A builder of assembly and test machines needs a ready-made ball screw linear module: one straight, motor-driven axis that carries tooling or a workpiece. Its customers each insist on their own make of servo, so the module comes without a motor. It must accept any 60 mm frame servo of 400 W (1.27 N m, 3,000 rpm) with a 50 mm spigot, four M5 screws on a 70 mm circle and a 14 x 30 mm shaft. Motors for upright axes have a brake.

The module lies on a flat machine bed that cannot be reached from below. Tooling is fixed with M5 screws from above. The builder adds its own position sensors, on brackets held by M4 square nuts (7 x 2.2 mm), anywhere along either side. The shop is dry, at 5 to 40 °C. Chips and dropped screws must stay off the working parts, but a dust-tight seal is not needed. Fitters grease the axis in place.

| Need | Target or limit |
|---|---|
| Quantity | 1,000 a year |
| Stroke | 300 mm, with at least 4 mm free beyond each end |
| Thrust at the tooling face | 1,388 N on the motor's rated torque |
| Payload | 50 kg level, 15 kg upright |
| Roll moment, payload on | 50 N m |
| Speed | at least 200 mm/s |
| Repeatability | ±0.02 mm |
| Running life, full thrust in under a tenth of the travel | 4,000 km |
| Power lost at 200 mm/s with 50 kg | carriage stops without metal contact |
| Length without motor, width, height | 610, 130, 85 mm |
| Mass without motor | 6.5 kg |
| Production cost | EUR 260 |

---

**What the loads ask for**

Thrust acts at the tooling face and the screw answers it lower down, so the height between them becomes a pitching moment on the guides. With 42 mm between them it is 1,388 × 42 = 58 N m. That moment, together with the 50 kg, sizes the guides. The motor's 1.27 N m sizes the screw's lead.

**Fitting the axis into 130 by 85**

| Choice | Kept | Rejected | Why it loses |
|---|---|---|---|
| Screw height | between the rails, axis 35 above the bed | above the guide blocks | the rails stand at 18, above the sensor slots, so block tops are at 31; with a nut 40 high the axis rises to 51 and the table to 93; the limit is 85 |
| Motor | in line | beside, with a belt | 95 + 60 = 155 wide; the limit is 130 |
| Protection | fixed cover that runs through the table | bellows | folding to a fifth, the far one is still 310 / 4 = 78 long when closed and adds about 55 to the length, for a dust seal that nobody asks for |
| Bed | extruded | milled from bar | a 95 x 54 x 539 bar weighs 7.5 kg, most of it cut away |

The width follows from the nut. Its flange is 48 across, and rails 12 wide and 62 apart leave 50 between them. Blocks 27 wide, 0.6 of room and a 2.4 wall then give 2 × (31 + 13.5 + 0.6 + 2.4) = 95.

The length is a sum: motor flange and housing 96, stop boss 5.5, carriage between its metal stops 113.5, free travel 310, bumper squeeze 8, end block 16. That makes 549. The cover's cap and screw heads bring it to 553.

**Lead, torque and speed**

At an assumed efficiency of 0.9, a 5 mm lead would need 1,388 × 5 / (2π × 0.9) = 1,227 N mm, against 1,270. A 10 mm lead would need twice that. Pushing upward, though, the motor also lifts 161 N of payload and carriage, and 5 mm would then take 1,370. So the lead is 4 mm: (1,388 + 161) × 4 / (2π × 0.9) = 1,096 N mm, or 982 level. It only just reaches 200 mm/s at 3,000 rpm, with no speed in hand.

The nut has four ball circuits, rated about 9.5 kN together. At full upward thrust it lasts (9,500 / 1,549)³ × 4 = 920 km, or 9,200 with that thrust in a tenth of the travel; the make that is bought must be rated at least 7.2 kN to reach 4,000, or 8.7 with the guides' load factor of 1.2. A pair of 7001 bearings, rated about 5.2 kN each and with an axial factor of 0.87, would last (5,200 / (0.87 × 1,549))³ × 4 = 230 km at full upward thrust, or 2,300 with it in a tenth of the travel. The 7201 pair (12 x 32 x 10, about 7.1 kN each) makes that 5,800, for a housing 4 mm longer. With the factor of 1.2 it is only 3,400, so the bearings bought must be rated at least 7.6 kN each.

The rolled screw is 16 mm over its lands and 13.8 at the root, which leaves material for a 12 mm bearing journal. With one end fixed and 459 between bearing centres, its safe speed, a fifth below whirling, is about 15.1 × 10⁷ × 13.8 / 459² = 9,900 rpm. The coupling is rated 12 N m; a servo peak of three times rated torque is 3.8 N m.

Upright, 15 kg and the 1.4 kg carriage turn the screw back with at most 16.4 × 9.81 × 4 / 2π = 102 N mm. The motor's brake can hold that, so the module has none.

**Guides**

Each rail has two long size 12 blocks, 56 apart. One block a rail would have to take its half of the 58 N m within a steel body 32.4 long. Payload, pitch and the 5 mm offset between table and block centres put 490/4 + 58,300/112 + 490 × 5/112 = 665 N on the worst block. Its rating is 3.72 kN, so life is (3,720/665)³ × 50 = 8,750 km, or about 5,000 with a load factor of 1.2. A roll of 50 N m, without thrust, gives 548 N.

The left blocks bear on the flank of the saddle's keel. The right ones have 0.1 of play and follow their own rail, so the two rails do not fight.

**Holding the screw**

Two 7201 angular contact bearings, back to back, fix the motor end. A retainer clamps their outer rings; a locknut and a collar clamp the inner ones. The retainer has six M3 screws, since four M4 would leave only 0.5 of wall beside the 32 mm bore. The far end runs in a 6000 bearing that can slide. From 5 to 40 °C the steel screw grows by 459 × 11.5 × 10⁻⁶ × 35 = 0.18 mm, and the bearing has 1 mm before the end block's lip and an open side behind it.

The nut floats by 0.2 in its seat until the screw has centred it; only then are its screws tightened.

**The ends of travel**

Two bumpers at each end first touch 5 mm beyond the stroke. A pair at 720 N/mm, squeezed 4 mm, takes ½ × 720 × 4² = 5.8 J. Payload, screw and rotor coasting in from 200 mm/s bring an estimated 4.0 J. Payload and carriage make 1.0 of it, so all turning parts together may have 2 × 4.7 / 314² = 9.5 × 10⁻⁵ kg m²; the buyer's rotor must be checked against that. After that, steel meets steel at the motor end, and the saddle's keel meets the end block at the far end. A stalled motor at peak torque pushes with 3.8 × 2π × 0.9 / 0.004 = 5.4 kN.

**A cover that the table can pass**

The table is a hollow section. The cover's skirts run through it with 1.2 to 1.3 at each side and 1.5 over the crown. They end 1 mm below the tops of the bed's walls, so chips fall outside. There they land on the ledges, whose eight driver holes would let them through to the guides. A pressed plug closes each hole and ends 1 mm above the screw heads that pass below.

**Pieces, materials and processes**

The cost aim decides here. At 1,000 a year, 539 m of bed section pays for a die, and the same holds for table and cover. On the extrusions, milling is kept mainly to faces that locate something.

| Piece | Material | Process and what it asks |
|---|---|---|
| Base, table, cover | aluminium 6063-T6 | extruded, sawn, milled; constant section |
| Drive housing | aluminium 6061-T6 | extruded upright, so the die makes the coupling window |
| End block, saddle | aluminium 6061-T6 | milled from bar or plate; related faces in one set-up |
| Cover cap | aluminium 5052-H32 | laser-cut, flat |
| Slot strips | PVC | extruded |
| Retainer, collar, locknut | steel C45 | turned, blackened |
| Thread pad | brass C360 | turned; spares the screw's thread |
| Ledge plug | acetal (POM) | turned; pressed in, its head on a milled seat |
| Screw and nut, rails, blocks, coupling, bearings, bumpers, nipple | – | bought |

The aluminium pieces made for the module are anodised. The rolled screw (grade C7) also serves the cost aim. The rails are drilled to order, with eight holes each.

**Cables and sensors**

The module has no electrics or hoses. A T-slot in each side takes the sensors' M4 nuts, and a soft strip closes it. Two M3 holes in the table's left side take the sensors' flag.

**Assembly and service**

1. Dowels, rails, end block and guide blocks go onto the base.
2. The saddle, with screw and nut, slides in from the motor end. Its outer block screws are tightened through holes in the ledges, which are then plugged.
3. The housing, with bearings and retainer, is lowered onto its dowels. The journal runs in, and the locknut is tightened through the motor flange.
4. The far bearing goes in, then the nut is centred and tightened near the housing. Coupling, table and strips follow.
5. The buyer bolts the base down with ten M5 screws from above, fits the motor and clamps its shaft through the window. The cover goes on last, from the far end. Its two near screws must be in the flange before the motor; their key passes above it.

For greasing, the cover is drawn back. A gun reaches the nipple on the nut, and a needle the oil holes in the blocks.

**Check against the brief**

| Target | Verdict |
|---|---|
| 1,000 a year | met by the choice of processes |
| Servo: spigot 50, M5 on 70, shaft 14 x 30 | met: recess 50 H7, four M5 on a 70 circle, hub bore 14, screw's end 39 deep |
| Tooling by M5 from above | met: ten M5 in the table, 12 deep |
| Stroke 300, 4 beyond | met: 300, and 5 at each end |
| Thrust 1,388 N | met by the sums: 982 of 1,270 N mm level, and 1,096 when pushing upward, which leaves 174 for drag; the drag is to be tested |
| 50 kg level, 15 kg upright | met for the guides with the payload centred on the table: 665 N level, and upright (58,300 + 147 × 107)/112 = 661 with its centre 65 above the table; upright only with a brake motor |
| Roll 50 N m | met for the guides: 548 N on the worst block, below the 665 that gives 5,000 km |
| 200 mm/s | met, with none in hand: 200 at 3,000 rpm |
| ±0.02 mm | to be tested; the order must first limit the nut's play, which counts when a place is approached from both sides |
| 4,000 km | guides about 5,000 even at constant full thrust; when pushing upward, screw about 9,200 and its 7201 pair about 5,800 by the sums, but 5,300 and 3,400 with the guides' load factor: missed until a pair rated 7.6 kN each is chosen; screw and its bearings to be tested |
| Stop after power loss | 5.8 J against an estimated 4.0, which hangs on the buyer's rotor; to be tested |
| 610 x 130 x 85 | met: 553 x 115 x 77 |
| 6.5 kg | met on an estimate of 5.9; to be weighed |
| Chips kept off | the eight driver holes in the ledges are plugged; beside the end block the bed is still open, 12 x 18 on each side, and needs closing; the whole is to be tested |
| EUR 260 | not costed, so not shown: pieces and assembly must be priced before release; served by the extrusions, the rolled screw and the laser-cut cap |

These weak spots remain:

- The torque margin is 14% when pushing upward, so accelerating hard under full thrust draws on the motor's peak torque.
- 200 mm/s takes the motor's full 3,000 rpm.
- The bumpers are not sized for a crash under power; the machine's limit switches must cut the drive. This stays open: the buyer has yet to confirm them, and the metal stops must be worked out for 5.4 kN.
- The cover sheds chips but lets fine dust in.
- The table has flag holes on its left side only; a sensor on the right needs a flag on the tooling.
- Taking the cover off needs about 210 mm free beyond the far end, with the carriage at the motor end.

design.py (build123d, millimetres) builds the pieces and their assembly, and ends with product, the parts list, where each made piece names the folder of its shop programs. Its other words: bodies: what moves as one, the first standing still; joins: how the copies of a body hold; joints: a tree, each at 0 in the pose drawn; flexible: thin and springy; stops: copies that meet at the end of a range; couples: gears, screws, belts and cables; order: each copy with the way it comes from, and how far; show: about six seconds of the product at work; beside: lies by the product; carries: the load of its use; yearly: how many are made in a year; spec: the ratings, loads, sizes and flows of such a product; aside: pushed off its place meanwhile; drives: what moves each axis; tools: tool points with their payload; unit: two parts of one bought reducer or screw. Part 1 of 2:

FILE: design.py
"""Semi-enclosed ball screw linear module: 95 wide, 16 x 4 screw, 300 stroke, sold without a motor.

x runs across the module, y along it from the motor face, z up from the underside.
"""

from collections import namedtuple
from math import cos, radians, sin, sqrt, tan

from build123d import *


# ---- The axis
WIDTH, AXIS_Z = 95, 35
LENGTH = 549
STROKE, OVERRUN, LEAD = 300, 5, 4
CARRIAGE_Y = 256  # where the middle of the table stands
PAYLOAD_KG, THRUST = 50, 1388  # lying level; upright it takes 15 kg, and a motor with a brake
LEAD_IN, EDGE = 0.5, 0.3  # chamfers of bores, and of small holes and edges

# ---- Holes
Tapped = namedtuple("Tapped", "d pitch thread drilled")  # depths of thread and core hole; None goes through
Reamed = namedtuple("Reamed", "depth drilled")
CLEAR = {3: 3.4, 4: 4.5, 5: 5.5}
PRESS, REAM_STOCK = 0.02, 0.2  # dowels are m6, and their tight holes are reamed this much under size
DOWEL_D, DOWEL_SHORT, DOWEL_LONG = 4, 8, 12  # pressed into one piece, H7 in the other
DOWEL_PRESS_D = DOWEL_D - PRESS
DOWEL_SLOT_L = 4.6  # the left dowel of a pair enters a round hole, the right one a slot, H7 wide, that points at it


def both(x, *others):
    """A left and a right place for each of the other coordinates."""
    return [(side * x, other) for other in others for side in (-1, 1)]


def about_axis(circle, *angles):
    """Places (x, z) on a circle about the screw; angles run from +x toward +z."""
    return [(circle / 2 * cos(radians(a)), AXIS_Z + circle / 2 * sin(radians(a))) for a in angles]


DIAGONALS = (45, 135, 225, 315)

# ---- Motor flange, in one piece with the drive housing: for a 60 mm frame servo of 400 W (pilot 50 H7, four M5 on a 70 circle, shaft 14 x 30)
FLANGE_T, FLANGE_WAIST_Z, FLANGE_WAIST_R = 10, 45, 8
FLANGE_LOW_Z, FLANGE_GAP = 0.5, 0.5  # clear of the machine's bed and of the base's end
MOUTH_D, MOUTH_DEPTH, FLANGE_BORE = 55, 0.5, 37  # the recess's mouth clears the root of the motor's spigot
PILOT_D, PILOT_DEPTH = 50, 4.5
MOTOR_HOLES, MOTOR_TAP = about_axis(70, *DIAGONALS), Tapped(5, 0.8, 11.6, 13)
# The cover's two near screws go in before the motor, which keeps them captive; their key passes above it.
COVER_SCREW_BORE, COVER_SCREW_SINK = 6, 7.5  # backed off, a screw lies wholly within the flange

# ---- Base
BASE_L = LENGTH - FLANGE_T
LEDGE_Z, LEDGE_T, WALL_X, WALL_T, WALL_Z, WALL_ROOT_R = 40, 2, 34.5, 2, 54, 4
ROOM_X, FLOOR_Z, TROUGH_X = 45.1, 10.5, 22  # room for the guide blocks under the ledges
SEAT_Z, SHOULDER_Z = 18, 20  # each rail is pushed against its shoulder; the left one is the datum
RELIEF_X, RELIEF_Z = 8, 5  # channel in the underside
VOID_X, VOID_Z = (34.5, 40), (3, 15)
SLOT_Z, SLOT_MOUTH, SLOT_RECESS = 13, 7, 1  # T-slot for sensor brackets; the strip's face lies in its mouth
SLOT_THROAT, SLOT_LIP, SLOT_ROOM, SLOT_DEPTH = 4.5, 2.3, 7.6, 5  # takes DIN 562 M4 square nuts (7 x 2.2) from the far end
PAD_Z, PAD_X, PAD_R, PAD_FRONT, PAD_REAR = 10, 22.5, 5, 92, 57  # pads under housing and end block
MOUNT_BORE, MOUNT_SEAT_Z = 9.5, 5  # for ISO 4762 M5 into the machine
MOUNT_HOLES = both(16, *range(99, BASE_L, 100))
BASE_TAP = Tapped(5, 0.8, None, None)
LEDGE_HOLE_D = 6.2  # H9; the outer block screws and their driver go down through the ledges, where the table stands
PLUG_SEAT_Z, PLUG_SEAT_D, PLUG_HEAD_D, PLUG_HEAD_T, PLUG_PRESS = 39.8, 8.4, 8, 1, 0.05  # then a plug closes each hole, flush with the ledge's underside

# ---- Guides: size 12 miniature rails (12 x 8) with long MGN12H blocks (27 x 45.4, 13 high, M3 on 20 x 20, C 3.72 kN)
# Payload and rated thrust at the table's top put 665 N on a front block: 5,000 km with a load factor of 1.2.
# That thrust's 58 N m is the permitted pitch or yaw moment, and 50 N m the permitted roll, each with the payload on.
RAIL_X, RAIL_W, RAIL_H, RAIL_L, RAIL_Y = 31, 12, 8, 430, 104
RAIL_FIRST, RAIL_PITCH, RAIL_HOLE_COUNT, RAIL_HOLE_D, RAIL_BORE, RAIL_SINK = 47, 57, 7, 3.5, 6, 4.5  # drilled to order; the stock pitch is 25
RAIL_END_HOLE = 7  # holds the near end down
RAIL_HOLES = [RAIL_END_HOLE] + [RAIL_FIRST + RAIL_PITCH * k for k in range(RAIL_HOLE_COUNT)]
RAIL_SCREWS, RAIL_TAP = both(RAIL_X, *[RAIL_Y - FLANGE_T + y for y in RAIL_HOLES]), Tapped(3, 0.5, None, None)
RAIL_RELIEF = 10  # the rails' holes are tapped from below, through a clearance hole this deep
GROOVE_Z, GROOVE_H, GROOVE_DEPTH, GUIDE_PLAY = 5.6, 2.4, 0.9, 0.03
BLOCK_W, BLOCK_L, BLOCK_STEEL_L, BLOCK_LOW, BLOCK_H, BLOCK_TAP = 27, 45.4, 32.4, 3, 13, Tapped(3, 0.5, 3.5, 4.5)
BLOCK_SEAL_T, BLOCK_CAP_STEP, BLOCK_SEAL_STEP = 1.2, 0.3, 0.8
OIL_HOLE_D, OIL_HOLE_Z, OIL_HOLE_DEPTH = 2, 10.5, 5  # in each end cap; a needle reaches the outer ones along the rail
BLOCK_HOLES = both(10, -10, 10)
BLOCKS = both(RAIL_X, -23, 33)  # from the table's middle

# ---- Drive housing and end block
SUPPORT_X, SUPPORT_Z, SUPPORT_HOLE_X, SUPPORT_BORE, SUPPORT_SEAT_Z = 33, 63.5, 27, 9.5, 36
TONGUE_X, TONGUE_Z = 21, 10.3  # the window is as wide as the tongue
TONGUE_DOWEL_X, TONGUE_REAM, BASE_REAM = 17, Reamed(5.5, 6.3), Reamed(7, PAD_Z)  # the dowels stop on the end of the base's reaming
HOUSING_L, WINDOW_L, KEY_GROOVE_D, DIE_R = 86, 58, 5, 0.5
HOUSING_HOLES, HOUSING_DOWELS = both(SUPPORT_HOLE_X, 13, 56), both(TONGUE_DOWEL_X, 70)
HOUSING_RAMP = 1  # on the rear top edge, where the cover's ribs run up
LOCKNUT_ROOM_D, RETAINER_ROOM_D = 24, 47.4
END_T, END_BORE, END_LIP = 16, 21, 3
NOTCH_X, NOTCH_Z, NOTCH_DEPTH, NOTCH_R = 23, 27.5, 2, 3  # the rails end in two notches of the end block
END_Y = LENGTH - END_T
END_HOLES, END_DOWELS = both(SUPPORT_HOLE_X, END_T / 2), both(TONGUE_DOWEL_X, END_T / 2)
BASE_SCREWS = HOUSING_HOLES + [(x, y + END_Y - FLANGE_T) for x, y in END_HOLES]
BASE_DOWELS = HOUSING_DOWELS + [(x, y + END_Y - FLANGE_T) for x, y in END_DOWELS]

# ---- Screw bearings, sealed and greased for life: 7201 pair (12 x 32 x 10) and 6000 (10 x 26 x 8)
FIXED_BORE, FIXED_D, FIXED_W, FLOAT_BORE, FLOAT_D, FLOAT_W = 12, 32, 10, 10, 26, 8
FIXED_PARTING, FLOAT_PARTING = 18.3, 15.1
RETAINER_D, RETAINER_T, RETAINER_BORE, RETAINER_RELIEF_D, RETAINER_RELIEF, RETAINER_SINK_D = 47, 4, 17.6, 23, 0.5, 6.75
RETAINER_HOLES, RETAINER_TAP = about_axis(39, *range(0, 360, 60)), Tapped(3, 0.5, 8.5, 10)
RETAINER_BOSS_D, RETAINER_BOSS = 26, 5.5  # the near hard stop: it meets the nut's flange inside the ring of screw heads
RETAINER_GAP = 0.5  # the pair stands out of its bore, so that the retainer clamps it even at its least width
RECESS_DEPTH, FIXED_DEPTH = RETAINER_T + RETAINER_GAP, 2 * FIXED_W - RETAINER_GAP
COLLAR_D, COLLAR_BORE, COLLAR_T = 17, 12.1, 4
LOCK_D, LOCK_L, LOCK_BOSS, LOCK_PITCH, LOCK_SET_Y = 21.5, 11, 1.5, 1, 5.5  # M12 x 1
LOCK_FLATS, LOCK_HEX_L, LOCK_CHAMFER = 22, 6, 30  # a deep socket reaches the hexagon through the motor flange
SET_TAP, SET_L, THREAD_PAD_D, THREAD_PAD_T = Tapped(4, 0.7, None, None), 4, 3.1, 1
HOUSING_END_Y = FLANGE_T + HOUSING_L
RETAINER_Y = HOUSING_END_Y - RETAINER_T
FIXED_Y = RETAINER_Y - 2 * FIXED_W
LOCK_Y = FIXED_Y - LOCK_L
FLOAT_Y = END_Y + END_LIP + 1  # 1 mm of float for the screw's growth
CLIP_GROOVE_D, CLIP_GROOVE_W, CLIP_T, CLIP_D = 9.6, 1.1, 1, 13.2  # DIN 471 10 x 1

# ---- Ball screw 1604 with flanged nut (DIN 69051 form B)
SCREW_D, BALL_TRACK_R, SCREW_ROOT_D = 16, 1.23, 13.8
STUB_D, STUB_Y, LOCK_THREAD_Y, SCREW_END_Y, JOURNAL_PRESS = 10, 39, (60, 74), LENGTH - 0.5, 0.01
HOLD_KEY, HOLD_DEPTH = 5, 6  # a key in the far end holds the screw while its locknut is tightened
NUT_D, NUT_L, NUT_FLANGE_D, NUT_FLANGE_T, NUT_FLATS, NUT_BORE = 28, 45, 48, 10, 40, 16.1
NUT_HOLES, NUT_TAP = about_axis(38, 0, 180, *DIAGONALS), Tapped(5, 0.8, 9.3, 10.6)
PORT_ANGLE, PORT_R, PORT_D, PORT_DEPTH = 22.5, 23.6, 6, 7  # M6 grease port
PORT_FACE_D, PORT_CHANNEL_D, NIPPLE_FLATS, NIPPLE_HEX, NIPPLE_H, NIPPLE_STUD = 9.9, 2, 7, 1.5, 8, 5
SPOUT_D, SPOUT_Z, SPOUT_REACH, FUNNEL_D, NIPPLE_SWIVEL = 5, 4.8, 4.5, 4, 45
NUT_BODY_D, WIPER_D, WIPER_T, DEFLECTOR_D, DEFLECTOR_T, DEFLECTOR_Y = NUT_D - 0.02, 22, 3, 8, 4.5, 18

# ---- Jaw coupling 32 x 53; both clamp screws lie under the housing's window, and the motor's shaft ends inside the spider's bore
COUPLING_D, COUPLING_Y, HUB_L, JAW_GAP, JAW_L, JAW_ROOT_D = 32, 6.5, 20.5, 12, 11, 19.4
MOTOR_SHAFT_D, SPIDER_BORE, SPIDER_CORE_D, SPIDER_LEG, SPIDER_ANGLE = 14, 14.2, 19, 4.6, 97
SLIT_W, CROSS_SLIT_AT, CLAMP_X, CLAMP_AT, CLAMP_SEAT, MOTOR_HUB_ANGLE = 1, 13.5, 10.5, 7.5, 3.5, 68
CLAMP_BORE, SLIT_HINGE = 7.4, 2
COUPLING_END_Y = COUPLING_Y + 2 * HUB_L + JAW_GAP

# ---- Table; y from its middle
TABLE_W, TABLE_L, TABLE_Z, TABLE_LOW_Z, TABLE_PAD_X, BRIDGE_Z = 115, 107, 77, 45, 47, 75.5
TABLE_SEAT_Z, TABLE_SEAT_X, DECK_Z = 55.5, 38, 62
PASS_X, PASS_LOW_Z, PASS_EDGE_Z, PASS_CROWN_Z = (41.3, 45.3), 49, 70.5, 72.5  # the cover's way through
TOOL_HOLES, TOOL_TAP = both(52.5, -48, -30, 0, 30, 48), Tapped(5, 0.8, 12, 15)
ACCESS_HOLES, ACCESS_D, DECK_SEAT_Z = both(21, -20, 7, 34), 10, 59
TABLE_DOWELS, TABLE_REAM = both(28, 20.5), Reamed(5, 6)
FLAG_HOLES, FLAG_TAP = [(y, 52) for y in (-10, 10)], Tapped(3, 0.5, 7, 8.5)  # (y, z) in the left side, for the sensors' flag

# ---- Saddle, under the table
NUT_Y = -57  # the nut's flange stands a little ahead of the table
SADDLE_X, SADDLE_FRONT, SADDLE_LOW_Z = 33, NUT_Y + NUT_FLANGE_T, SEAT_Z + BLOCK_H
WING_X, WING_Z, WING_ROOT_X, WING_ROOT_Z = RAIL_X + BLOCK_W / 2, 34, 37.5, 37
KEEL_X, KEEL_Z, KEEL_PLAY = RAIL_X - BLOCK_W / 2, 16.5, 0.1  # the left blocks bear on the keel's flank; the right ones follow their rail
KEEL_REAR = 56.5  # the far hard stop: it meets the end block at the height of the block's seat
HORN_X, HORN_Z = 25, 38.5
NUT_SEAT_D, NUT_SEAT_DEPTH, TUNNEL_D = NUT_D + 0.4, 36, 19  # the nut floats in its seat until it is set on the screw's axis
# A pair of bumpers (720 N/mm) takes 5.8 J before metal meets; payload, screw and rotor coast in from 200 mm/s with 4.0 J.
BUMPER_D, BUMPER_L, BUMPER_GIVE, BUMPER_STUD, BUMPER_TAP = 10, 12, 4, 6, Tapped(4, 0.7, 7.1, 8.3)
FRONT_BUMPERS, REAR_BUMPERS = both(29.3, 34.5), both(27, 37.5)
HORN_Y = NUT_Y - RETAINER_BOSS - BUMPER_GIVE + BUMPER_L
SADDLE_REAR = KEEL_REAR + BUMPER_GIVE - BUMPER_L
SADDLE_TAP, BLOCK_SCREW_BORE, BLOCK_SCREW_SEAT_Z = Tapped(5, 0.8, 10, 12.5), 6, 48
BLOCK_SCREWS = [(x + dx, y + dy) for x, y in BLOCKS for dx, dy in BLOCK_HOLES]
INNER_SCREWS = [p for p in BLOCK_SCREWS if abs(p[0]) < RAIL_X]
OUTER_SCREWS = [p for p in BLOCK_SCREWS if abs(p[0]) > RAIL_X]
LEDGE_HOLES = [(x, y + CARRIAGE_Y - FLANGE_T) for x, y in OUTER_SCREWS]
TRAVEL = (HOUSING_END_Y - (HORN_Y - BUMPER_L) - CARRIAGE_Y, END_Y - (SADDLE_REAR + BUMPER_L) - CARRIAGE_Y)
assert TRAVEL[1] - TRAVEL[0] == STROKE + 2 * OVERRUN

# ---- Cover; heights as fitted. It slides through the table from the far end, and is screwed to the flange and, by its cap, to the end block.
COVER_L = BASE_L
COVER_W, COVER_T, COVER_LOW_Z, COVER_EDGE_Z, COVER_CROWN_Z = 88, 1.5, 53, 67, 71
COVER_PORTS, PORT_RIB_W, PORT_SLIT, COVER_TAP = both(16, 66.5), 6, 1.3, Tapped(3, 0.5, 11, 13)
MIDDLE_RIB_W, MIDDLE_RIB_Z = 2.5, 66.5
NOSE_RISE, NOSE_ANGLE = 2, 30  # the port ribs' noses ride up from the table's deck onto the housing
NOSE_RUN = NOSE_RISE / tan(radians(NOSE_ANGLE))
CAP_T, CAP_HOLES = 2, both(16, 57.5)  # the cap ties the cover's far end to the end block
COVER_AT, COVER_TURN = (133, 2), -3.2

# ---- Slot strip, of soft PVC (90 Shore A)
STRIP_L = BASE_L - 1
STRIP_T, STRIP_PLAY, STRIP_GRIP, STRIP_BARB, STRIP_DEPTH = 1, 0.1, 0.15, 0.4, 4.5


# ---- Faces to work from, and the shapes that tools leave
def front(y):
    """The plane at y that looks toward the motor; its axes are x and z."""
    return Plane.XZ.offset(-y)


def on_top(places, z):
    return [Pos(x, y, z) for x, y in places]


def on_bottom(places, z):
    return [Pos(x, y, z) * Rot(180, 0, 0) for x, y in places]


def on_front(places, y):
    return [Pos(x, y, z) * Rot(90, 0, 0) for x, z in places]


def on_rear(places, y):
    return [Pos(x, y, z) * Rot(-90, 0, 0) for x, z in places]


def on_left(places, x):
    return [Pos(x, y, z) * Rot(0, -90, 0) for y, z in places]


ON_AXIS = [(0, AXIS_Z)]


def turned(outline, axis=Axis.Z):
    """A solid of revolution from (radius, length) corners, about z or y."""
    with BuildPart() as solid:
        with BuildSketch(Plane.XZ if axis == Axis.Z else Plane.XY):
            Polygon(*outline, align=None)
        revolve(axis=axis)
    return solid.part


def bore(d, depth, mouth=0):
    """A flat-bottomed hole down from z = 0, with a chamfered mouth."""
    rim = [(d / 2 + mouth, 0), (d / 2, -mouth)] if mouth else [(d / 2, 0)]
    return turned([(0, 0), *rim, (d / 2, -depth), (0, -depth)])


def stepped(d, depth, core, drilled):
    """A tapped or reamed hole with the drilled hole that goes on below it."""
    return turned([(0, 0), (d / 2 + EDGE, 0), (d / 2, -EDGE), (d / 2, -depth), (core / 2, -depth), (core / 2, -drilled), (0, -drilled)])


def tapped(tap):
    return stepped(tap.d, tap.thread, tap.d - tap.pitch, tap.drilled)


def core_for(d):
    """The stock drill that goes before a reamer."""
    return round(d - REAM_STOCK, 1)


def reamed(d, ream):
    return stepped(d, ream.depth, core_for(d), ream.drilled)


def dowel_slot(depth, drilled):
    """A slot along x, as wide as a dowel, with a chamfered mouth and the drilled hole that opens it."""
    with BuildPart() as slot:
        with BuildSketch():
            SlotOverall(DOWEL_SLOT_L + 2 * EDGE, DOWEL_D + 2 * EDGE)
        extrude(amount=-EDGE, taper=45)
        with BuildSketch():
            SlotOverall(DOWEL_SLOT_L, DOWEL_D)
        extrude(amount=-depth)
        add(bore(core_for(DOWEL_D), drilled))
    return slot.part


def sink(tool, places):
    """Takes a tool's shape out of the part that is being built, at each place."""
    with Locations(*places):
        add(tool, mode=Mode.SUBTRACT)


def mirrored(half):
    """A whole outline from the corners of its right half."""
    return half + [(-x, z) for x, z in reversed(half) if x]


def corners(sketch, *places):
    """The sketch's vertices at these places, right and left."""
    return [v for v in sketch.vertices() if any(abs(abs(v.X) - x) + abs(v.Y - z) < 1e-4 for x, z in places)]


def crowned(half, low, edge, crown):
    """A face with upright sides and an arched top."""
    with BuildSketch() as face:
        with BuildLine():
            Polyline((-half, edge), (-half, low), (half, low), (half, edge))
            ThreePointArc((half, edge), (0, crown), (-half, edge))
        make_face()
    return face.sketch


def slab(x, y, z, mode=Mode.ADD):
    """A box between two values on each axis."""
    with Locations((x[0], y[0], z[0])):
        Box(x[1] - x[0], y[1] - y[0], z[1] - z[0], align=(Align.MIN,) * 3, mode=mode)


# ---- Made pieces
def base_section(stock=0):
    """The base's extrusion; stock lies on the underside, the rail seats and their shoulders."""
    side, shoulder = WIDTH / 2, RAIL_X + RAIL_W / 2 - stock
    slot = [(0, SLOT_MOUTH), (SLOT_RECESS, SLOT_MOUTH), (SLOT_RECESS, SLOT_THROAT), (SLOT_LIP, SLOT_THROAT), (SLOT_LIP, SLOT_ROOM), (SLOT_DEPTH, SLOT_ROOM)]
    slot = [(side - depth, SLOT_Z - h / 2) for depth, h in slot] + [(side - depth, SLOT_Z + h / 2) for depth, h in reversed(slot)]
    with BuildSketch() as section:
        Polygon(*mirrored([
            (RELIEF_X, RELIEF_Z), (RELIEF_X, -stock), (side, -stock), *slot, (side, LEDGE_Z),
            (WALL_X + WALL_T, LEDGE_Z), (WALL_X + WALL_T, WALL_Z), (WALL_X, WALL_Z), (WALL_X, LEDGE_Z - LEDGE_T),
            (ROOM_X, LEDGE_Z - LEDGE_T), (ROOM_X, SHOULDER_Z), (shoulder, SHOULDER_Z), (shoulder, SEAT_Z + stock),
            (TROUGH_X, SEAT_Z + stock), (TROUGH_X, FLOOR_Z)]), align=None)
        fillet(corners(section, (WALL_X + WALL_T, LEDGE_Z)), WALL_ROOT_R)
        fillet(corners(section, (RELIEF_X, RELIEF_Z)), 2)
        fillet(corners(section, (side, LEDGE_Z), (ROOM_X, LEDGE_Z - LEDGE_T), (WALL_X, LEDGE_Z - LEDGE_T)), 1)
        fillet(corners(section, (WALL_X, WALL_Z), (WALL_X + WALL_T, WALL_Z), (TROUGH_X, FLOOR_Z), (ROOM_X, SHOULDER_Z)), 0.5)
        with Locations(*both(sum(VOID_X) / 2, sum(VOID_Z) / 2)):
            RectangleRounded(VOID_X[1] - VOID_X[0], VOID_Z[1] - VOID_Z[0], 2, mode=Mode.SUBTRACT)
    return section.sketch


def make_base():
    with BuildPart() as base:
        extrude(front(FLANGE_GAP) * base_section(), BASE_L - FLANGE_GAP, dir=(0, 1, 0))
        with BuildSketch(Plane.XY.offset(PAD_Z)):
            for y, length in ((0, PAD_FRONT), (BASE_L, PAD_REAR)):
                with Locations((0, y)):
                    RectangleRounded(2 * PAD_X, 2 * length, PAD_R)
        extrude(amount=SEAT_Z - PAD_Z, mode=Mode.SUBTRACT)
        sink(bore(RAIL_TAP.d, SEAT_Z), on_top(RAIL_SCREWS, SEAT_Z))
        sink(bore(CLEAR[3], RAIL_RELIEF), on_bottom(RAIL_SCREWS, 0))
        sink(bore(BASE_TAP.d, SEAT_Z, EDGE), on_top(BASE_SCREWS, SEAT_Z))
        sink(reamed(DOWEL_PRESS_D, BASE_REAM), on_top(BASE_DOWELS, PAD_Z))
        sink(bore(LEDGE_HOLE_D, WALL_ROOT_R + LEDGE_T), on_top(LEDGE_HOLES, LEDGE_Z + WALL_ROOT_R))
        sink(bore(PLUG_SEAT_D, LEDGE_Z + WALL_ROOT_R - PLUG_SEAT_Z), on_top(LEDGE_HOLES, LEDGE_Z + WALL_ROOT_R))
        sink(bore(CLEAR[5], FLOOR_Z), on_top(MOUNT_HOLES, FLOOR_Z))
        sink(bore(MOUNT_BORE, FLOOR_Z - MOUNT_SEAT_Z), on_top(MOUNT_HOLES, FLOOR_Z))
    return base.part


def flange_outline():
    """As wide as the base below, and shaped like the cover above."""
    with BuildSketch() as outline:
        add(crowned(COVER_W / 2, FLANGE_WAIST_Z, COVER_EDGE_Z, COVER_CROWN_Z))
        Polygon(*mirrored([(WIDTH / 2, FLANGE_LOW_Z), (WIDTH / 2, LEDGE_Z), (COVER_W / 2, FLANGE_WAIST_Z)]), align=None)
        fillet(corners(outline, (COVER_W / 2, FLANGE_WAIST_Z)), FLANGE_WAIST_R)
        fillet(corners(outline, (COVER_W / 2, COVER_EDGE_Z), (WIDTH / 2, LEDGE_Z)), 1)
    return outline.sketch


def housing_section(stock=0):
    """The drive housing's hollow extrusion, seen from above: flange, body and window. Stock lies on the flange and on the back."""
    with BuildSketch() as section:
        Polygon(*mirrored([(WIDTH / 2 + stock, -FLANGE_T - stock), (WIDTH / 2 + stock, 0), (SUPPORT_X, 0), (SUPPORT_X, HOUSING_L + stock)]), align=None)
        fillet(corners(section, (SUPPORT_X, 0)), DIE_R)
        RectangleRounded(2 * TONGUE_X, WINDOW_L, DIE_R, align=(Align.CENTER, Align.MIN), mode=Mode.SUBTRACT)
        # A key reaches the locknut's set screw down this groove.
        with Locations((0, WINDOW_L)):
            Circle(KEY_GROOVE_D / 2, mode=Mode.SUBTRACT)
    return section.sketch


def support_holes(holes, dowels):
    """What housing and end block share: screws into the rail seats, and a dowel hole and slot in the tongue between them."""
    sink(bore(CLEAR[5], SUPPORT_Z - SEAT_Z), on_top(holes, SUPPORT_Z))
    sink(bore(SUPPORT_BORE, SUPPORT_Z - SUPPORT_SEAT_Z), on_top(holes, SUPPORT_Z))
    sink(reamed(DOWEL_D, TONGUE_REAM), on_bottom(dowels[:1], TONGUE_Z))
    sink(dowel_slot(*TONGUE_REAM), on_bottom(dowels[1:], TONGUE_Z))


def support_outline(half):
    """Two shoulders that stand on the rail seats, with the tongue between them."""
    with BuildSketch() as outline:
        Polygon(*mirrored([(TONGUE_X, TONGUE_Z), (TONGUE_X, SEAT_Z), (half, SEAT_Z), (half, SUPPORT_Z)]), align=None)
    return outline.sketch


def make_drive_housing():
    """y = 0 is the flange's back."""
    with BuildPart() as housing:
        extrude(housing_section(), COVER_CROWN_Z, dir=(0, 0, 1))
        extrude(front(-FLANGE_T) * flange_outline(), FLANGE_T + HOUSING_L, dir=(0, 1, 0), mode=Mode.INTERSECT)
        extrude(front(0) * (flange_outline() - support_outline(SUPPORT_X + DIE_R)), HOUSING_L, dir=(0, 1, 0), mode=Mode.SUBTRACT)
        slab((-TONGUE_X, TONGUE_X), (0, WINDOW_L), (TONGUE_Z, SEAT_Z), Mode.SUBTRACT)
        chamfer(housing.faces().sort_by(Axis.Y)[-1].edges().sort_by(Axis.Z)[-1], HOUSING_RAMP)
        support_holes(HOUSING_HOLES, HOUSING_DOWELS)
        sink(bore(MOUTH_D, MOUTH_DEPTH), on_front(ON_AXIS, -FLANGE_T))
        sink(bore(PILOT_D, PILOT_DEPTH - MOUTH_DEPTH, EDGE), on_front(ON_AXIS, MOUTH_DEPTH - FLANGE_T))
        sink(bore(FLANGE_BORE, FLANGE_T - PILOT_DEPTH, LEAD_IN), on_front(ON_AXIS, PILOT_DEPTH - FLANGE_T))
        sink(tapped(MOTOR_TAP), on_front(MOTOR_HOLES, -FLANGE_T))
        sink(bore(CLEAR[3], FLANGE_T), on_front(COVER_PORTS, -FLANGE_T))
        sink(bore(COVER_SCREW_BORE, COVER_SCREW_SINK), on_front(COVER_PORTS, -FLANGE_T))
        sink(bore(RETAINER_ROOM_D, RECESS_DEPTH, EDGE), on_rear(ON_AXIS, HOUSING_L))
        sink(bore(FIXED_D, FIXED_DEPTH, LEAD_IN), on_rear(ON_AXIS, HOUSING_L - RECESS_DEPTH))  # H7
        sink(bore(LOCKNUT_ROOM_D, HOUSING_L - WINDOW_L), on_rear(ON_AXIS, HOUSING_L))
        sink(tapped(RETAINER_TAP), on_rear(RETAINER_HOLES, HOUSING_L - RECESS_DEPTH))
    return housing.part


def make_end_block():
    with BuildPart() as block:
        extrude(front(0) * support_outline(SUPPORT_X), END_T, dir=(0, 1, 0))
        support_holes(END_HOLES, END_DOWELS)
        with BuildSketch(Plane.XY.offset(SEAT_Z)):
            with Locations(*both(SUPPORT_X, NOTCH_DEPTH)):
                RectangleRounded(2 * (SUPPORT_X - NOTCH_X), END_T, NOTCH_R, align=(Align.CENTER, Align.MAX))
        extrude(amount=NOTCH_Z - SEAT_Z, mode=Mode.SUBTRACT)
        sink(bore(FLOAT_D, END_T - END_LIP, LEAD_IN), on_rear(ON_AXIS, END_T))  # H7
        sink(bore(END_BORE, END_T), on_rear(ON_AXIS, END_T))
        sink(tapped(COVER_TAP), on_rear(CAP_HOLES, END_T))
    return block.part


def keel_outline():
    """Seen from above; its far corners are chamfered to run in between the guide blocks."""
    with BuildSketch() as outline:
        Polygon((-KEEL_X, SADDLE_FRONT), (KEEL_X - KEEL_PLAY, SADDLE_FRONT), (KEEL_X - KEEL_PLAY, KEEL_REAR), (-KEEL_X, KEEL_REAR), align=None)
        chamfer(outline.vertices().group_by(Axis.Y)[-1], 2 * LEAD_IN)
    return outline.sketch


def make_saddle():
    with BuildPart() as saddle:
        with BuildSketch(front(SADDLE_FRONT)):
            Polygon(*mirrored([(WING_X, SADDLE_LOW_Z), (WING_X, WING_Z), (WING_ROOT_X, WING_Z), (WING_ROOT_X, WING_ROOT_Z),
                               (SADDLE_X, WING_ROOT_Z), (SADDLE_X, TABLE_SEAT_Z)]), align=None)
        extrude(amount=SADDLE_FRONT - SADDLE_REAR)
        extrude(Plane.XY.offset(KEEL_Z) * keel_outline(), SADDLE_LOW_Z - KEEL_Z, dir=(0, 0, 1))
        # Two horns carry the front bumpers past the nut's flange.
        for x in ((-SADDLE_X, -HORN_X), (HORN_X, SADDLE_X)):
            slab(x, (HORN_Y, SADDLE_FRONT), (SADDLE_LOW_Z, HORN_Z))
        sink(bore(NUT_SEAT_D, NUT_SEAT_DEPTH, LEAD_IN), on_front(ON_AXIS, SADDLE_FRONT))
        sink(bore(TUNNEL_D, KEEL_REAR - SADDLE_FRONT), on_front(ON_AXIS, SADDLE_FRONT))
        sink(tapped(NUT_TAP), on_front(NUT_HOLES, SADDLE_FRONT))
        sink(bore(CLEAR[3], TABLE_SEAT_Z - SADDLE_LOW_Z), on_top(BLOCK_SCREWS, TABLE_SEAT_Z))
        sink(bore(BLOCK_SCREW_BORE, TABLE_SEAT_Z - BLOCK_SCREW_SEAT_Z), on_top(INNER_SCREWS, TABLE_SEAT_Z))
        sink(tapped(SADDLE_TAP), on_top(ACCESS_HOLES, TABLE_SEAT_Z))
        sink(reamed(DOWEL_PRESS_D, TABLE_REAM), on_top(TABLE_DOWELS, TABLE_SEAT_Z))
        sink(tapped(BUMPER_TAP), on_front(FRONT_BUMPERS, HORN_Y) + on_rear(REAR_BUMPERS, SADDLE_REAR))
    return saddle.part


def table_section(stock=0):
    """The table's hollow extrusion; stock lies on the two pads and on the seat."""
    side = TABLE_W / 2
    with BuildSketch() as section:
        Polygon(*mirrored([
            (TABLE_SEAT_X, TABLE_SEAT_Z - stock), (TABLE_SEAT_X, TABLE_LOW_Z), (side, TABLE_LOW_Z), (side, TABLE_Z + stock),
            (TABLE_PAD_X, TABLE_Z + stock), (TABLE_PAD_X, BRIDGE_Z)]), align=None)
        add(crowned(PASS_X[1], PASS_LOW_Z, PASS_EDGE_Z, PASS_CROWN_Z), mode=Mode.SUBTRACT)
        Polygon(*mirrored([(TABLE_SEAT_X, TABLE_SEAT_Z - stock), (TABLE_SEAT_X, PASS_LOW_Z), (PASS_X[0], PASS_LOW_Z), (PASS_X[0], DECK_Z)]), align=None)
        fillet(corners(section, (PASS_X[0], PASS_LOW_Z), (PASS_X[1], PASS_LOW_Z), (PASS_X[0], DECK_Z)), 1.5)
        fillet(corners(section, (PASS_X[1], PASS_EDGE_Z), (side, TABLE_LOW_Z), (TABLE_SEAT_X, TABLE_LOW_Z)), 1)
    return section.sketch


def make_table():
    with BuildPart() as table:
        extrude(front(-TABLE_L / 2) * table_section(), TABLE_L, dir=(0, 1, 0))
        sink(tapped(TOOL_TAP), on_top(TOOL_HOLES, TABLE_Z))
        # The table's own screws go in through its bridge, and their heads lie below the cover's way.
        sink(bore(ACCESS_D, BRIDGE_Z - DECK_SEAT_Z, EDGE), on_top(ACCESS_HOLES, BRIDGE_Z))
        sink(bore(CLEAR[5], DECK_Z - TABLE_SEAT_Z), on_top(ACCESS_HOLES, DECK_Z))
        deck = DECK_Z - TABLE_SEAT_Z
        sink(bore(DOWEL_D, deck, EDGE), on_bottom(TABLE_DOWELS[:1], TABLE_SEAT_Z))
        sink(dowel_slot(deck, deck), on_bottom(TABLE_DOWELS[1:], TABLE_SEAT_Z))
        sink(tapped(FLAG_TAP), on_left(FLAG_HOLES, -TABLE_W / 2))
    return table.part


def cover_section():
    """A crowned channel with a middle rib; two ribs with screw ports rest on housing and end block."""
    half, port_z = COVER_W / 2, COVER_PORTS[0][1]
    with BuildSketch() as section:
        add(crowned(half, COVER_LOW_Z, COVER_EDGE_Z, COVER_CROWN_Z))
        add(crowned(half - COVER_T, COVER_LOW_Z, COVER_EDGE_Z - COVER_T + 0.25, COVER_CROWN_Z - COVER_T), mode=Mode.SUBTRACT)
        fillet(corners(section, (half, COVER_EDGE_Z)), 1)
        fillet(corners(section, (half, COVER_LOW_Z), (half - COVER_T, COVER_LOW_Z)), 0.5)
        with Locations((0, MIDDLE_RIB_Z)):
            RectangleRounded(MIDDLE_RIB_W, COVER_CROWN_Z - COVER_T / 2 - MIDDLE_RIB_Z, DIE_R, align=(Align.CENTER, Align.MIN))
        with Locations(*COVER_PORTS):
            RectangleRounded(PORT_RIB_W, 2 * (port_z - SUPPORT_Z), 0.5)
            Circle((COVER_TAP.d - COVER_TAP.pitch) / 2, mode=Mode.SUBTRACT)
            Rectangle(PORT_SLIT, port_z - SUPPORT_Z, align=(Align.CENTER, Align.MAX), mode=Mode.SUBTRACT)
    return section.sketch


def make_cover():
    with BuildPart() as cover:
        extrude(front(0) * cover_section(), COVER_L, dir=(0, 1, 0))
        with BuildSketch(Plane.YZ):
            Polygon((0, SUPPORT_Z), (NOSE_RUN, SUPPORT_Z), (0, SUPPORT_Z + NOSE_RISE), align=None)
        extrude(amount=SUPPORT_X, both=True, mode=Mode.SUBTRACT)
        sink(bore(COVER_TAP.d, COVER_TAP.thread, LEAD_IN), on_front(COVER_PORTS, 0) + on_rear(COVER_PORTS, COVER_L))
    return cover.part


def cap_outline():
    with BuildSketch() as outline:
        add(crowned(COVER_W / 2, COVER_LOW_Z, COVER_EDGE_Z, COVER_CROWN_Z))
        fillet(corners(outline, (COVER_W / 2, COVER_EDGE_Z), (COVER_W / 2, COVER_LOW_Z)), 1)
    return outline.sketch


def make_cover_cap():
    with BuildPart() as cap:
        extrude(front(0) * cap_outline(), CAP_T, dir=(0, 1, 0))
        sink(bore(CLEAR[3], CAP_T), on_front(COVER_PORTS + CAP_HOLES, 0))
    return cap.part


def strip_section():
    """Its face is at x = 0; two splayed legs press on the slot's lips, and their barbs catch behind them."""
    face, throat = SLOT_MOUTH / 2 - STRIP_PLAY, SLOT_THROAT / 2
    grip, inside = throat + STRIP_GRIP, throat - STRIP_T
    upper = [(0, face), (-SLOT_RECESS, face), (-SLOT_RECESS, throat - STRIP_PLAY), (-SLOT_LIP, grip), (-SLOT_LIP, grip + STRIP_BARB),
             (-SLOT_LIP - 0.3, grip + STRIP_BARB), (-STRIP_DEPTH, throat - 2 * STRIP_PLAY), (-STRIP_DEPTH, inside), (-SLOT_RECESS, inside)]
    with BuildSketch() as section:
        Polygon(*upper, *[(x, -z) for x, z in reversed(upper)], align=None)
    return section.sketch


def make_slot_strip():
    with BuildPart() as strip:
        extrude(front(-STRIP_L / 2) * strip_section(), STRIP_L, dir=(0, 1, 0))
    return strip.part


def make_bearing_retainer():
    """z = 0 bears on the outer rings; the boss is relieved for the nut's wiper."""
    r, hole, relief = RETAINER_D / 2, RETAINER_BORE / 2, RETAINER_RELIEF_D / 2
    cone, boss, stop = (RETAINER_SINK_D - CLEAR[3]) / 2, RETAINER_BOSS_D / 2, RETAINER_T + RETAINER_BOSS
    with BuildPart() as retainer:
        add(turned([(hole, RETAINER_RELIEF), (relief, RETAINER_RELIEF), (relief, 0), (r - LEAD_IN, 0), (r, LEAD_IN), (r, RETAINER_T),
                    (boss, RETAINER_T), (boss, stop), (relief, stop), (relief, stop - RETAINER_RELIEF), (hole, stop - RETAINER_RELIEF)]))
        countersunk = turned([(0, 0), (RETAINER_SINK_D / 2, 0), (CLEAR[3] / 2, -cone), (CLEAR[3] / 2, -RETAINER_T), (0, -RETAINER_T)])
        sink(countersunk, on_top([(x, z - AXIS_Z) for x, z in RETAINER_HOLES], RETAINER_T))
    return retainer.part


def make_collar():
    """Widens the screw's shoulder for the inner rings, and runs in the retainer as a gap seal."""
    with BuildPart() as collar:
        Cylinder(COLLAR_D / 2, COLLAR_T, align=(Align.CENTER, Align.CENTER, Align.MIN))
        chamfer(collar.edges().filter_by(GeomType.CIRCLE), EDGE)
        sink(bore(COLLAR_BORE, COLLAR_T, EDGE), [Pos(0, 0, COLLAR_T)])
    return collar.part


def make_locknut():
    """Along y; its boss bears on the inner ring, and the set screw stands in the flat toward +x."""
    r, boss, thread, body = LOCK_D / 2, COLLAR_D / 2, FIXED_BORE / 2, LOCK_L - LOCK_BOSS
    flat, past_corners = LOCK_FLATS / 2, 0.6 * LOCK_FLATS
    with BuildPart() as nut:
        with BuildSketch(front(0)):
            RegularPolygon(flat, 6, major_radius=False, rotation=30)
        extrude(amount=-LOCK_L)
        add(turned([(thread, 0), (r, 0), (past_corners, (past_corners - r) * tan(radians(LOCK_CHAMFER))), (past_corners, LOCK_HEX_L), (r, LOCK_HEX_L),
                    (r, body - LEAD_IN), (r - LEAD_IN, body), (boss, body), (boss, LOCK_L), (thread + EDGE, LOCK_L), (thread, LOCK_L - EDGE)], Axis.Y),
            mode=Mode.INTERSECT)
        sink(bore(SET_TAP.d, flat), [Pos(flat, LOCK_SET_Y, 0) * Rot(0, 90, 0)])
    return nut.part


def make_thread_pad():
    """Brass between the set screw and the screw's thread."""
    with BuildPart() as pad:
        Cylinder(THREAD_PAD_D / 2, THREAD_PAD_T, align=(Align.CENTER, Align.CENTER, Align.MIN))
    return pad.part


def make_ledge_plug():
    """Closes a driver hole in a ledge; z = 0 is the underside of its head."""
    r, head, end = (LEDGE_HOLE_D + PLUG_PRESS) / 2, PLUG_HEAD_D / 2, PLUG_SEAT_Z - LEDGE_Z + LEDGE_T
    return turned([(0, -end), (r - EDGE, -end), (r, EDGE - end), (r, 0), (head, 0), (head, PLUG_HEAD_T - EDGE), (head - EDGE, PLUG_HEAD_T), (0, PLUG_HEAD_T)])


# ---- Bought pieces
def make_ball_screw():
    """Along z, which is the module's y."""
    stub, journal, land, far, clip = STUB_D / 2, FIXED_BORE / 2, SCREW_D / 2, (FLOAT_BORE + JOURNAL_PRESS) / 2, CLIP_GROOVE_D / 2
    groove, c = FLOAT_Y + FLOAT_W, LEAD_IN
    track = SCREW_ROOT_D / 2 + BALL_TRACK_R
    start = HOUSING_END_Y - 0.4 * LEAD  # the rolled groove runs out through both shoulders
    with BuildPart() as one_turn:
        with BuildLine() as path:
            Helix(LEAD, LEAD, track)
        with BuildSketch(Plane.XZ):
            with Locations((track, 0)):
                Circle(BALL_TRACK_R)
        sweep(path=path.line, is_frenet=True)
    with BuildPart() as screw:
        add(turned([
            (0, STUB_Y), (stub - c, STUB_Y), (stub, STUB_Y + c), (stub, LOCK_THREAD_Y[0]), (journal - c, LOCK_THREAD_Y[0]),
            (journal, LOCK_THREAD_Y[0] + c), (journal, HOUSING_END_Y), (land, HOUSING_END_Y), (land, FLOAT_Y - c), (land - c, FLOAT_Y),
            (far, FLOAT_Y), (far, groove), (clip, groove), (clip, groove + CLIP_GROOVE_W), (far, groove + CLIP_GROOVE_W),
            (far, SCREW_END_Y - c), (far - c, SCREW_END_Y), (0, SCREW_END_Y)]))
        with BuildSketch(Plane.XY.offset(SCREW_END_Y)):
            RegularPolygon(HOLD_KEY / 2, 6, major_radius=False)
        extrude(amount=-HOLD_DEPTH, mode=Mode.SUBTRACT)
        sink(one_turn.part, [Pos(0, 0, start + LEAD * k) * Rot(0, 0, 90) for k in range(int((FLOAT_Y - start) / LEAD) + 2)])
    return screw.part


def port_place():
    """The seat of the grease nipple on the nut's rim; z points out."""
    return Pos(0, NUT_FLANGE_T / 2, AXIS_Z) * Rot(0, 90 - PORT_ANGLE, 0) * Pos(0, 0, PORT_R)


def deflector_places():
    """One for each of the four ball circuits, a quarter of a turn apart; z points out."""
    return [Pos(0, DEFLECTOR_Y + (1 + 1 / 4) * LEAD * k, AXIS_Z) * Rot(0, 90 * k, 0) * Pos(0, 0, NUT_BODY_D / 2) for k in range(4)]


def make_ball_nut():
    """Flange toward the motor at y = 0, flats up and down."""
    body, flange, hole = NUT_BODY_D / 2, NUT_FLANGE_D / 2, NUT_BORE / 2
    with BuildPart() as nut:
        with Locations((0, 0, AXIS_Z)):
            add(turned([(hole, 0), (flange - LEAD_IN, 0), (flange, LEAD_IN), (flange, NUT_FLANGE_T), (body, NUT_FLANGE_T),
                        (body, NUT_L - LEAD_IN), (body - LEAD_IN, NUT_L), (hole, NUT_L)], Axis.Y))
        for z in ((AXIS_Z - flange, AXIS_Z - NUT_FLATS / 2), (AXIS_Z + NUT_FLATS / 2, AXIS_Z + flange)):
            slab((-flange, flange), (0, NUT_FLANGE_T), z, Mode.SUBTRACT)
        sink(bore(CLEAR[5], NUT_FLANGE_T), on_front(NUT_HOLES, 0))
        sink(bore(WIPER_D, WIPER_T), on_front(ON_AXIS, 0) + on_rear(ON_AXIS, NUT_L))
        sink(bore(DEFLECTOR_D, DEFLECTOR_T), deflector_places())
        sink(bore(PORT_FACE_D, flange - PORT_R), [port_place() * Pos(0, 0, flange - PORT_R)])
        sink(bore(PORT_D, PORT_DEPTH), [port_place()])
        sink(bore(PORT_CHANNEL_D, PORT_R), [port_place()])
    return nut.part


def make_nut_wiper():
    with BuildPart() as wiper:
        add(bore(WIPER_D, WIPER_T))
        sink(bore(NUT_BORE, WIPER_T, 1), [Location()])
    return wiper.part


def make_ball_deflector():
    """A plug in the nut's wall that lifts the balls back over one land; it ends below the nut's outside."""
    with BuildPart() as plug:
        with BuildSketch(Plane.XY.offset(-DEFLECTOR_T)):
            Circle(DEFLECTOR_D / 2)
        extrude(amount=DEFLECTOR_T - 0.7)
    return plug.part


def make_grease_nipple():
    """Angled, M6, with the funnel of DIN 3405 on a miniature body; a pointed nozzle reaches it from above once the cover is drawn back."""
    with BuildPart() as nipple:
        with BuildSketch():
            RegularPolygon(NIPPLE_FLATS / 2, 6, major_radius=False)
        extrude(amount=NIPPLE_HEX)
        Cylinder(NIPPLE_FLATS / 2 - EDGE, NIPPLE_H, align=(Align.CENTER, Align.CENTER, Align.MIN))
        add(bore(PORT_D, NIPPLE_STUD))
        with Locations(*on_front([(0, SPOUT_Z)], -SPOUT_REACH)):
            add(bore(SPOUT_D, SPOUT_REACH))
            add(turned([(0, 0), (FUNNEL_D / 2, 0), (0, -FUNNEL_D / 2)]), mode=Mode.SUBTRACT)
    return nipple.part


def rail_section(play=0):
    side, root = RAIL_W / 2 + play, RAIL_W / 2 - GROOVE_DEPTH + play
    low, high = GROOVE_Z - GROOVE_H / 2 + play, GROOVE_Z + GROOVE_H / 2 - play
    return mirrored([(side - EDGE, 0), (side, EDGE), (side, low), (root, low + 0.6), (root, high - 0.6), (side, high),
                     (side, RAIL_H + play - EDGE), (side - EDGE, RAIL_H + play)])


def make_rail():
    with BuildPart() as rail:
        with BuildSketch(front(0)):
            Polygon(*rail_section(), align=None)
        extrude(amount=-RAIL_L)
        chamfer(rail.faces().sort_by(Axis.Z)[-1].edges().filter_by(Axis.X), EDGE)
        sink(bore(RAIL_HOLE_D, RAIL_H), on_top([(0, y) for y in RAIL_HOLES], RAIL_H))
        sink(bore(RAIL_BORE, RAIL_SINK), on_top([(0, y) for y in RAIL_HOLES], RAIL_H))
    return rail.part


def make_guide_block():
    """Steel body between two end caps with their seals; z = 0 is the rail's seat."""
    with BuildPart() as block:
        for length, less in ((BLOCK_STEEL_L, 0), (BLOCK_L - 2 * BLOCK_SEAL_T, BLOCK_CAP_STEP), (BLOCK_L, BLOCK_SEAL_STEP)):
            slab((less - BLOCK_W / 2, BLOCK_W / 2 - less), (-length / 2, length / 2), (BLOCK_LOW, BLOCK_H - less))
        with BuildSketch(front(0)):
            Polygon(*rail_section(GUIDE_PLAY), align=None)
        extrude(amount=BLOCK_L, both=True, mode=Mode.SUBTRACT)
        sink(tapped(BLOCK_TAP), on_top(BLOCK_HOLES, BLOCK_H))
        sink(bore(OIL_HOLE_D, OIL_HOLE_DEPTH), on_front([(0, OIL_HOLE_Z)], -BLOCK_L / 2) + on_rear([(0, OIL_HOLE_Z)], BLOCK_L / 2))
    return block.part


def make_hub(shaft, way, jaw_angle):
    """A clamping hub from y = 0 toward way; slit toward -x, its screw comes from above."""
    r = COUPLING_D / 2
    with BuildPart() as hub:
        add(turned([(x, way * y) for x, y in [(shaft / 2, EDGE), (shaft / 2 + EDGE, 0), (r - LEAD_IN, 0), (r, LEAD_IN), (r, HUB_L), (shaft / 2, HUB_L)]], Axis.Y))
        with BuildSketch(front(way * HUB_L)) as jaws:
            Circle(r)
            Circle(JAW_ROOT_D / 2, mode=Mode.SUBTRACT)
            for angle in (jaw_angle + 45, jaw_angle - 45):
                Rectangle(2 * COUPLING_D, SPIDER_LEG, rotation=angle, mode=Mode.SUBTRACT)
            with PolarLocations(0, 2, jaw_angle + 45):
                Rectangle(COUPLING_D, COUPLING_D, align=(Align.MIN, Align.MIN), mode=Mode.SUBTRACT)
        extrude(amount=-way * JAW_L)
        slab((-r, r - SLIT_HINGE), sorted((0, way * CROSS_SLIT_AT)), (-SLIT_W / 2, SLIT_W / 2), Mode.SUBTRACT)
        slab((-r, r), sorted((way * CROSS_SLIT_AT, way * (CROSS_SLIT_AT + SLIT_W))), (-r, SLIT_W / 2), Mode.SUBTRACT)
        for d, depth in ((4, 2 * r), (CLEAR[4], r), (CLAMP_BORE, r - CLAMP_SEAT)):
            sink(bore(d, depth), on_top([(-CLAMP_X, way * CLAMP_AT)], r))
    return hub.part


def make_spider():
    with BuildPart() as spider:
        with BuildSketch(front(0)):
            for angle in (SPIDER_ANGLE, SPIDER_ANGLE + 90):
                Rectangle(COUPLING_D, SPIDER_LEG, rotation=angle)
            Circle(COUPLING_D / 2 - 0.2, mode=Mode.INTERSECT)
        extrude(amount=JAW_L / 2, both=True)
        Cylinder(SPIDER_CORE_D / 2, JAW_GAP, rotation=(90, 0, 0))
        Cylinder(SPIDER_BORE / 2, JAW_GAP, rotation=(90, 0, 0), mode=Mode.SUBTRACT)
    return spider.part


def make_inner_ring(inner, outer, width):
    return turned([(inner / 2, 0), (outer / 2, 0), (outer / 2, width), (inner / 2, width)])


def make_outer_ring(inner, outer, width):
    r, hole = outer / 2, inner / 2 + 0.05
    return turned([(hole, 0), (r - EDGE, 0), (r, EDGE), (r, width - EDGE), (r - EDGE, width), (hole, width)])


def make_circlip():
    with BuildPart() as clip:
        with BuildSketch():
            with Locations((0, 0.3)):
                Circle(CLIP_D / 2 - 0.3)
            with Locations(*both(2.1, 6.3)):
                Circle(1.8)
                Circle(0.75, mode=Mode.SUBTRACT)
            Circle(CLIP_GROOVE_D / 2, mode=Mode.SUBTRACT)
            Rectangle(1, CLIP_D, align=(Align.CENTER, Align.MIN), mode=Mode.SUBTRACT)
        extrude(amount=CLIP_T)
    return clip.part


def make_bumper():
    r, stud = BUMPER_D / 2, BUMPER_TAP.d / 2
    return turned([(0, -BUMPER_STUD), (stud, -BUMPER_STUD), (stud, 0), (r, 0), (r, BUMPER_L - 1), (r - 1, BUMPER_L), (0, BUMPER_L)])


def socket_screw(outline, d, length, key, top, depth):
    """A shank down from z = 0 under a head of this outline, with a hexagon socket."""
    tip = 0.12 * d
    with BuildPart() as screw:
        add(turned([(0, -length), (d / 2 - tip, -length), (d / 2, tip - length), *outline, (0, top)]))
        with BuildSketch(Plane.XY.offset(top)):
            RegularPolygon(key / 2, 6, major_radius=False)
        extrude(amount=-depth, mode=Mode.SUBTRACT)
    return screw.part


def make_cap_screw(d, length):
    head, key = {3: (5.5, 2.5), 4: (7, 3), 5: (8.5, 4)}[d]
    return socket_screw([(d / 2, 0), (head / 2, 0), (head / 2, 0.9 * d), (0.45 * head, d)], d, length, key, d, 0.55 * d)


def make_button_screw(d, length):
    dome = [(0.5, 0), (0.95, 0), (0.95, 0.08), (0.86, 0.22), (0.64, 0.42), (0.42, 0.55)]
    return socket_screw([(r * d, z * d) for r, z in dome], d, length, {3: 2, 5: 3}[d], 0.55 * d, 0.32 * d)


def make_countersunk_screw(length):
    return socket_screw([(1.5, -1.86), (3.36, 0)], 3, length, 2, 0, 1.1)


def make_set_screw():
    return socket_screw([(2, 0)], 4, SET_L, 2, 0, 1.6)


def make_dowel(d, length):
    r, c = d / 2, d / 10
    return turned([(0, 0), (r - c, 0), (r, c), (r, length - c), (r - c, length), (0, length)])


def along(y):
    """On the screw's axis at y, with z toward the far end."""
    return on_rear(ON_AXIS, y)[0]

if __name__ == "__main__":
    at_base, at_end, at_table = Pos(0, FLANGE_T, 0), Pos(0, END_Y, 0), Pos(0, CARRIAGE_Y, 0)
    at_nut = at_table * Pos(0, NUT_Y, 0)
    at_motor_hub = Pos(0, COUPLING_Y, AXIS_Z) * Rot(0, -MOTOR_HUB_ANGLE, 0)
    at_screw_hub = Pos(0, COUPLING_END_Y, AXIS_Z)
    at_cover = Pos(*COVER_AT, -COVER_LOW_Z) * Rot(0, 0, COVER_TURN)
    pad_z = AXIS_Z + FIXED_BORE / 2

    rail, block, strip, bumper, plug = make_rail(), make_guide_block(), make_slot_strip(), make_bumper(), make_ledge_plug()
    wiper, deflector = make_nut_wiper(), make_ball_deflector()
    fixed_inner, fixed_outer = make_inner_ring(FIXED_BORE, FIXED_PARTING, FIXED_W), make_outer_ring(FIXED_PARTING, FIXED_D, FIXED_W)
    m3x6, m3x10, m3x20 = (make_cap_screw(3, length) for length in (6, 10, 20))
    m4x12, m5x18, m5x30 = make_cap_screw(4, 12), make_cap_screw(5, 18), make_cap_screw(5, 30)
    button, cover_screw, countersunk = make_button_screw(5, 12), make_button_screw(3, 8), make_countersunk_screw(12)
    short_dowel, long_dowel = make_dowel(DOWEL_D, DOWEL_SHORT), make_dowel(DOWEL_D, DOWEL_LONG)

    assembly = Compound(children=[
        at_base * make_base(),  # Base-1
        at_base * make_drive_housing(),  # Drive housing-1
        at_end * make_end_block(),  # End block-1
        *[Pos(side * WIDTH / 2, FLANGE_T + BASE_L / 2, SLOT_Z) * Rot(0, turn, 0) * strip for side, turn in ((-1, 180), (1, 0))],  # Slot strip
        *[Pos(x, y, SEAT_Z) * rail for x, y in both(RAIL_X, RAIL_Y)],  # Rail
        *[at_base * place * m3x10 for place in on_top(RAIL_SCREWS, SEAT_Z + RAIL_H - RAIL_SINK)],  # Rail screw
        *[at_base * place * m5x30 for place in on_top(BASE_SCREWS, SUPPORT_SEAT_Z)],  # Support screw
        *[at_base * place * long_dowel for place in on_top(BASE_DOWELS, PAD_Z - BASE_REAM.depth)],  # Base dowel
        *[at_base * place * plug for place in on_top(LEDGE_HOLES, PLUG_SEAT_Z)],  # Ledge plug
        *[along(FIXED_Y + FIXED_W * k) * fixed_outer for k in range(2)],  # Fixed bearing outer ring
        *[along(FIXED_Y + FIXED_W * k) * fixed_inner for k in range(2)],  # Fixed bearing inner ring
        along(RETAINER_Y) * make_bearing_retainer(),  # Bearing retainer-1
        *[place * countersunk for place in on_rear(RETAINER_HOLES, HOUSING_END_Y)],  # Retainer screw
        along(FLOAT_Y) * make_outer_ring(FLOAT_PARTING, FLOAT_D, FLOAT_W),  # Floating bearing outer ring-1
        along(FLOAT_Y) * make_inner_ring(FLOAT_BORE, FLOAT_PARTING, FLOAT_W),  # Floating bearing inner ring-1
        along(FLOAT_Y + FLOAT_W) * make_circlip(),  # Circlip-1
        along(0) * make_ball_screw(),  # Ball screw-1
        along(RETAINER_Y) * make_collar(),  # Collar-1
        Pos(0, LOCK_Y, AXIS_Z) * Rot(0, -90, 0) * make_locknut(),  # Locknut-1
        Pos(0, LOCK_Y + LOCK_SET_Y, pad_z) * make_thread_pad(),  # Thread pad-1
        Pos(0, LOCK_Y + LOCK_SET_Y, pad_z + THREAD_PAD_T + SET_L) * make_set_screw(),  # Set screw-1
        at_motor_hub * make_hub(MOTOR_SHAFT_D, 1, SPIDER_ANGLE - 45 - MOTOR_HUB_ANGLE),  # Motor hub-1
        at_screw_hub * make_hub(STUB_D, -1, SPIDER_ANGLE + 45),  # Screw hub-1
        Pos(0, COUPLING_Y + HUB_L + JAW_GAP / 2, AXIS_Z) * make_spider(),  # Spider-1
        at_motor_hub * Pos(-CLAMP_X, CLAMP_AT, CLAMP_SEAT) * m4x12,  # Clamp screw-1
        at_screw_hub * Pos(-CLAMP_X, -CLAMP_AT, CLAMP_SEAT) * m4x12,  # Clamp screw-2
        at_table * make_saddle(),  # Saddle-1
        at_table * make_table(),  # Table-1
        at_nut * make_ball_nut(),  # Ball nut-1
        *[at_nut * place * wiper for place in on_front(ON_AXIS, 0) + on_rear(ON_AXIS, NUT_L)],  # Nut wiper
        *[at_nut * place * deflector for place in deflector_places()],  # Ball deflector
        at_nut * port_place() * Rot(0, 0, -NIPPLE_SWIVEL) * make_grease_nipple(),  # Grease nipple-1
        *[at_nut * place * m5x18 for place in on_front(NUT_HOLES, 0)],  # Nut screw
        *[at_table * place * block for place in on_top(BLOCKS, SEAT_Z)],  # Guide block
        *[at_table * place * m3x20 for place in on_top(INNER_SCREWS, BLOCK_SCREW_SEAT_Z)],  # Inner block screw
        *[at_table * place * m3x6 for place in on_top(OUTER_SCREWS, WING_Z)],  # Outer block screw
        *[at_table * place * bumper for place in on_front(FRONT_BUMPERS, HORN_Y) + on_rear(REAR_BUMPERS, SADDLE_REAR)],  # Bumper
        *[at_table * place * short_dowel for place in on_top(TABLE_DOWELS, TABLE_SEAT_Z - DOWEL_SHORT / 2)],  # Table dowel
        *[at_table * place * button for place in on_top(ACCESS_HOLES, DECK_SEAT_Z)],  # Table screw
        at_cover * make_cover(),  # Cover-1
        at_cover * Pos(0, COVER_L, 0) * make_cover_cap(),  # Cover cap-1
        *[at_cover * place * cover_screw for place in on_rear(COVER_PORTS, COVER_L + CAP_T)],  # Cover screw
        # Four more screws hold the fitted cover, through the flange and through its cap; for shipping they are kept in their threads
        *[at_cover * place * cover_screw for place in on_front(COVER_PORTS, 0)],  # Cover screw
        *[at_end * place * cover_screw for place in on_rear(CAP_HOLES, END_T)],  # Cover screw
    ])


def copies(piece, count):
    return [f"{piece}-{k + 1}" for k in range(count)]


def female(d, pitch, start, end):
    return {"male": False, "d": d, "pitch": pitch, "from": list(start), "to": list(end)}


def male(d, pitch, start, end):
    return {**female(d, pitch, start, end), "male": True}


def made(folder, material, finish):
    return {"folder": folder, "material": material, "finish": finish}


def screw(name):
    return {"bought": name, "finish": "blackened steel"}
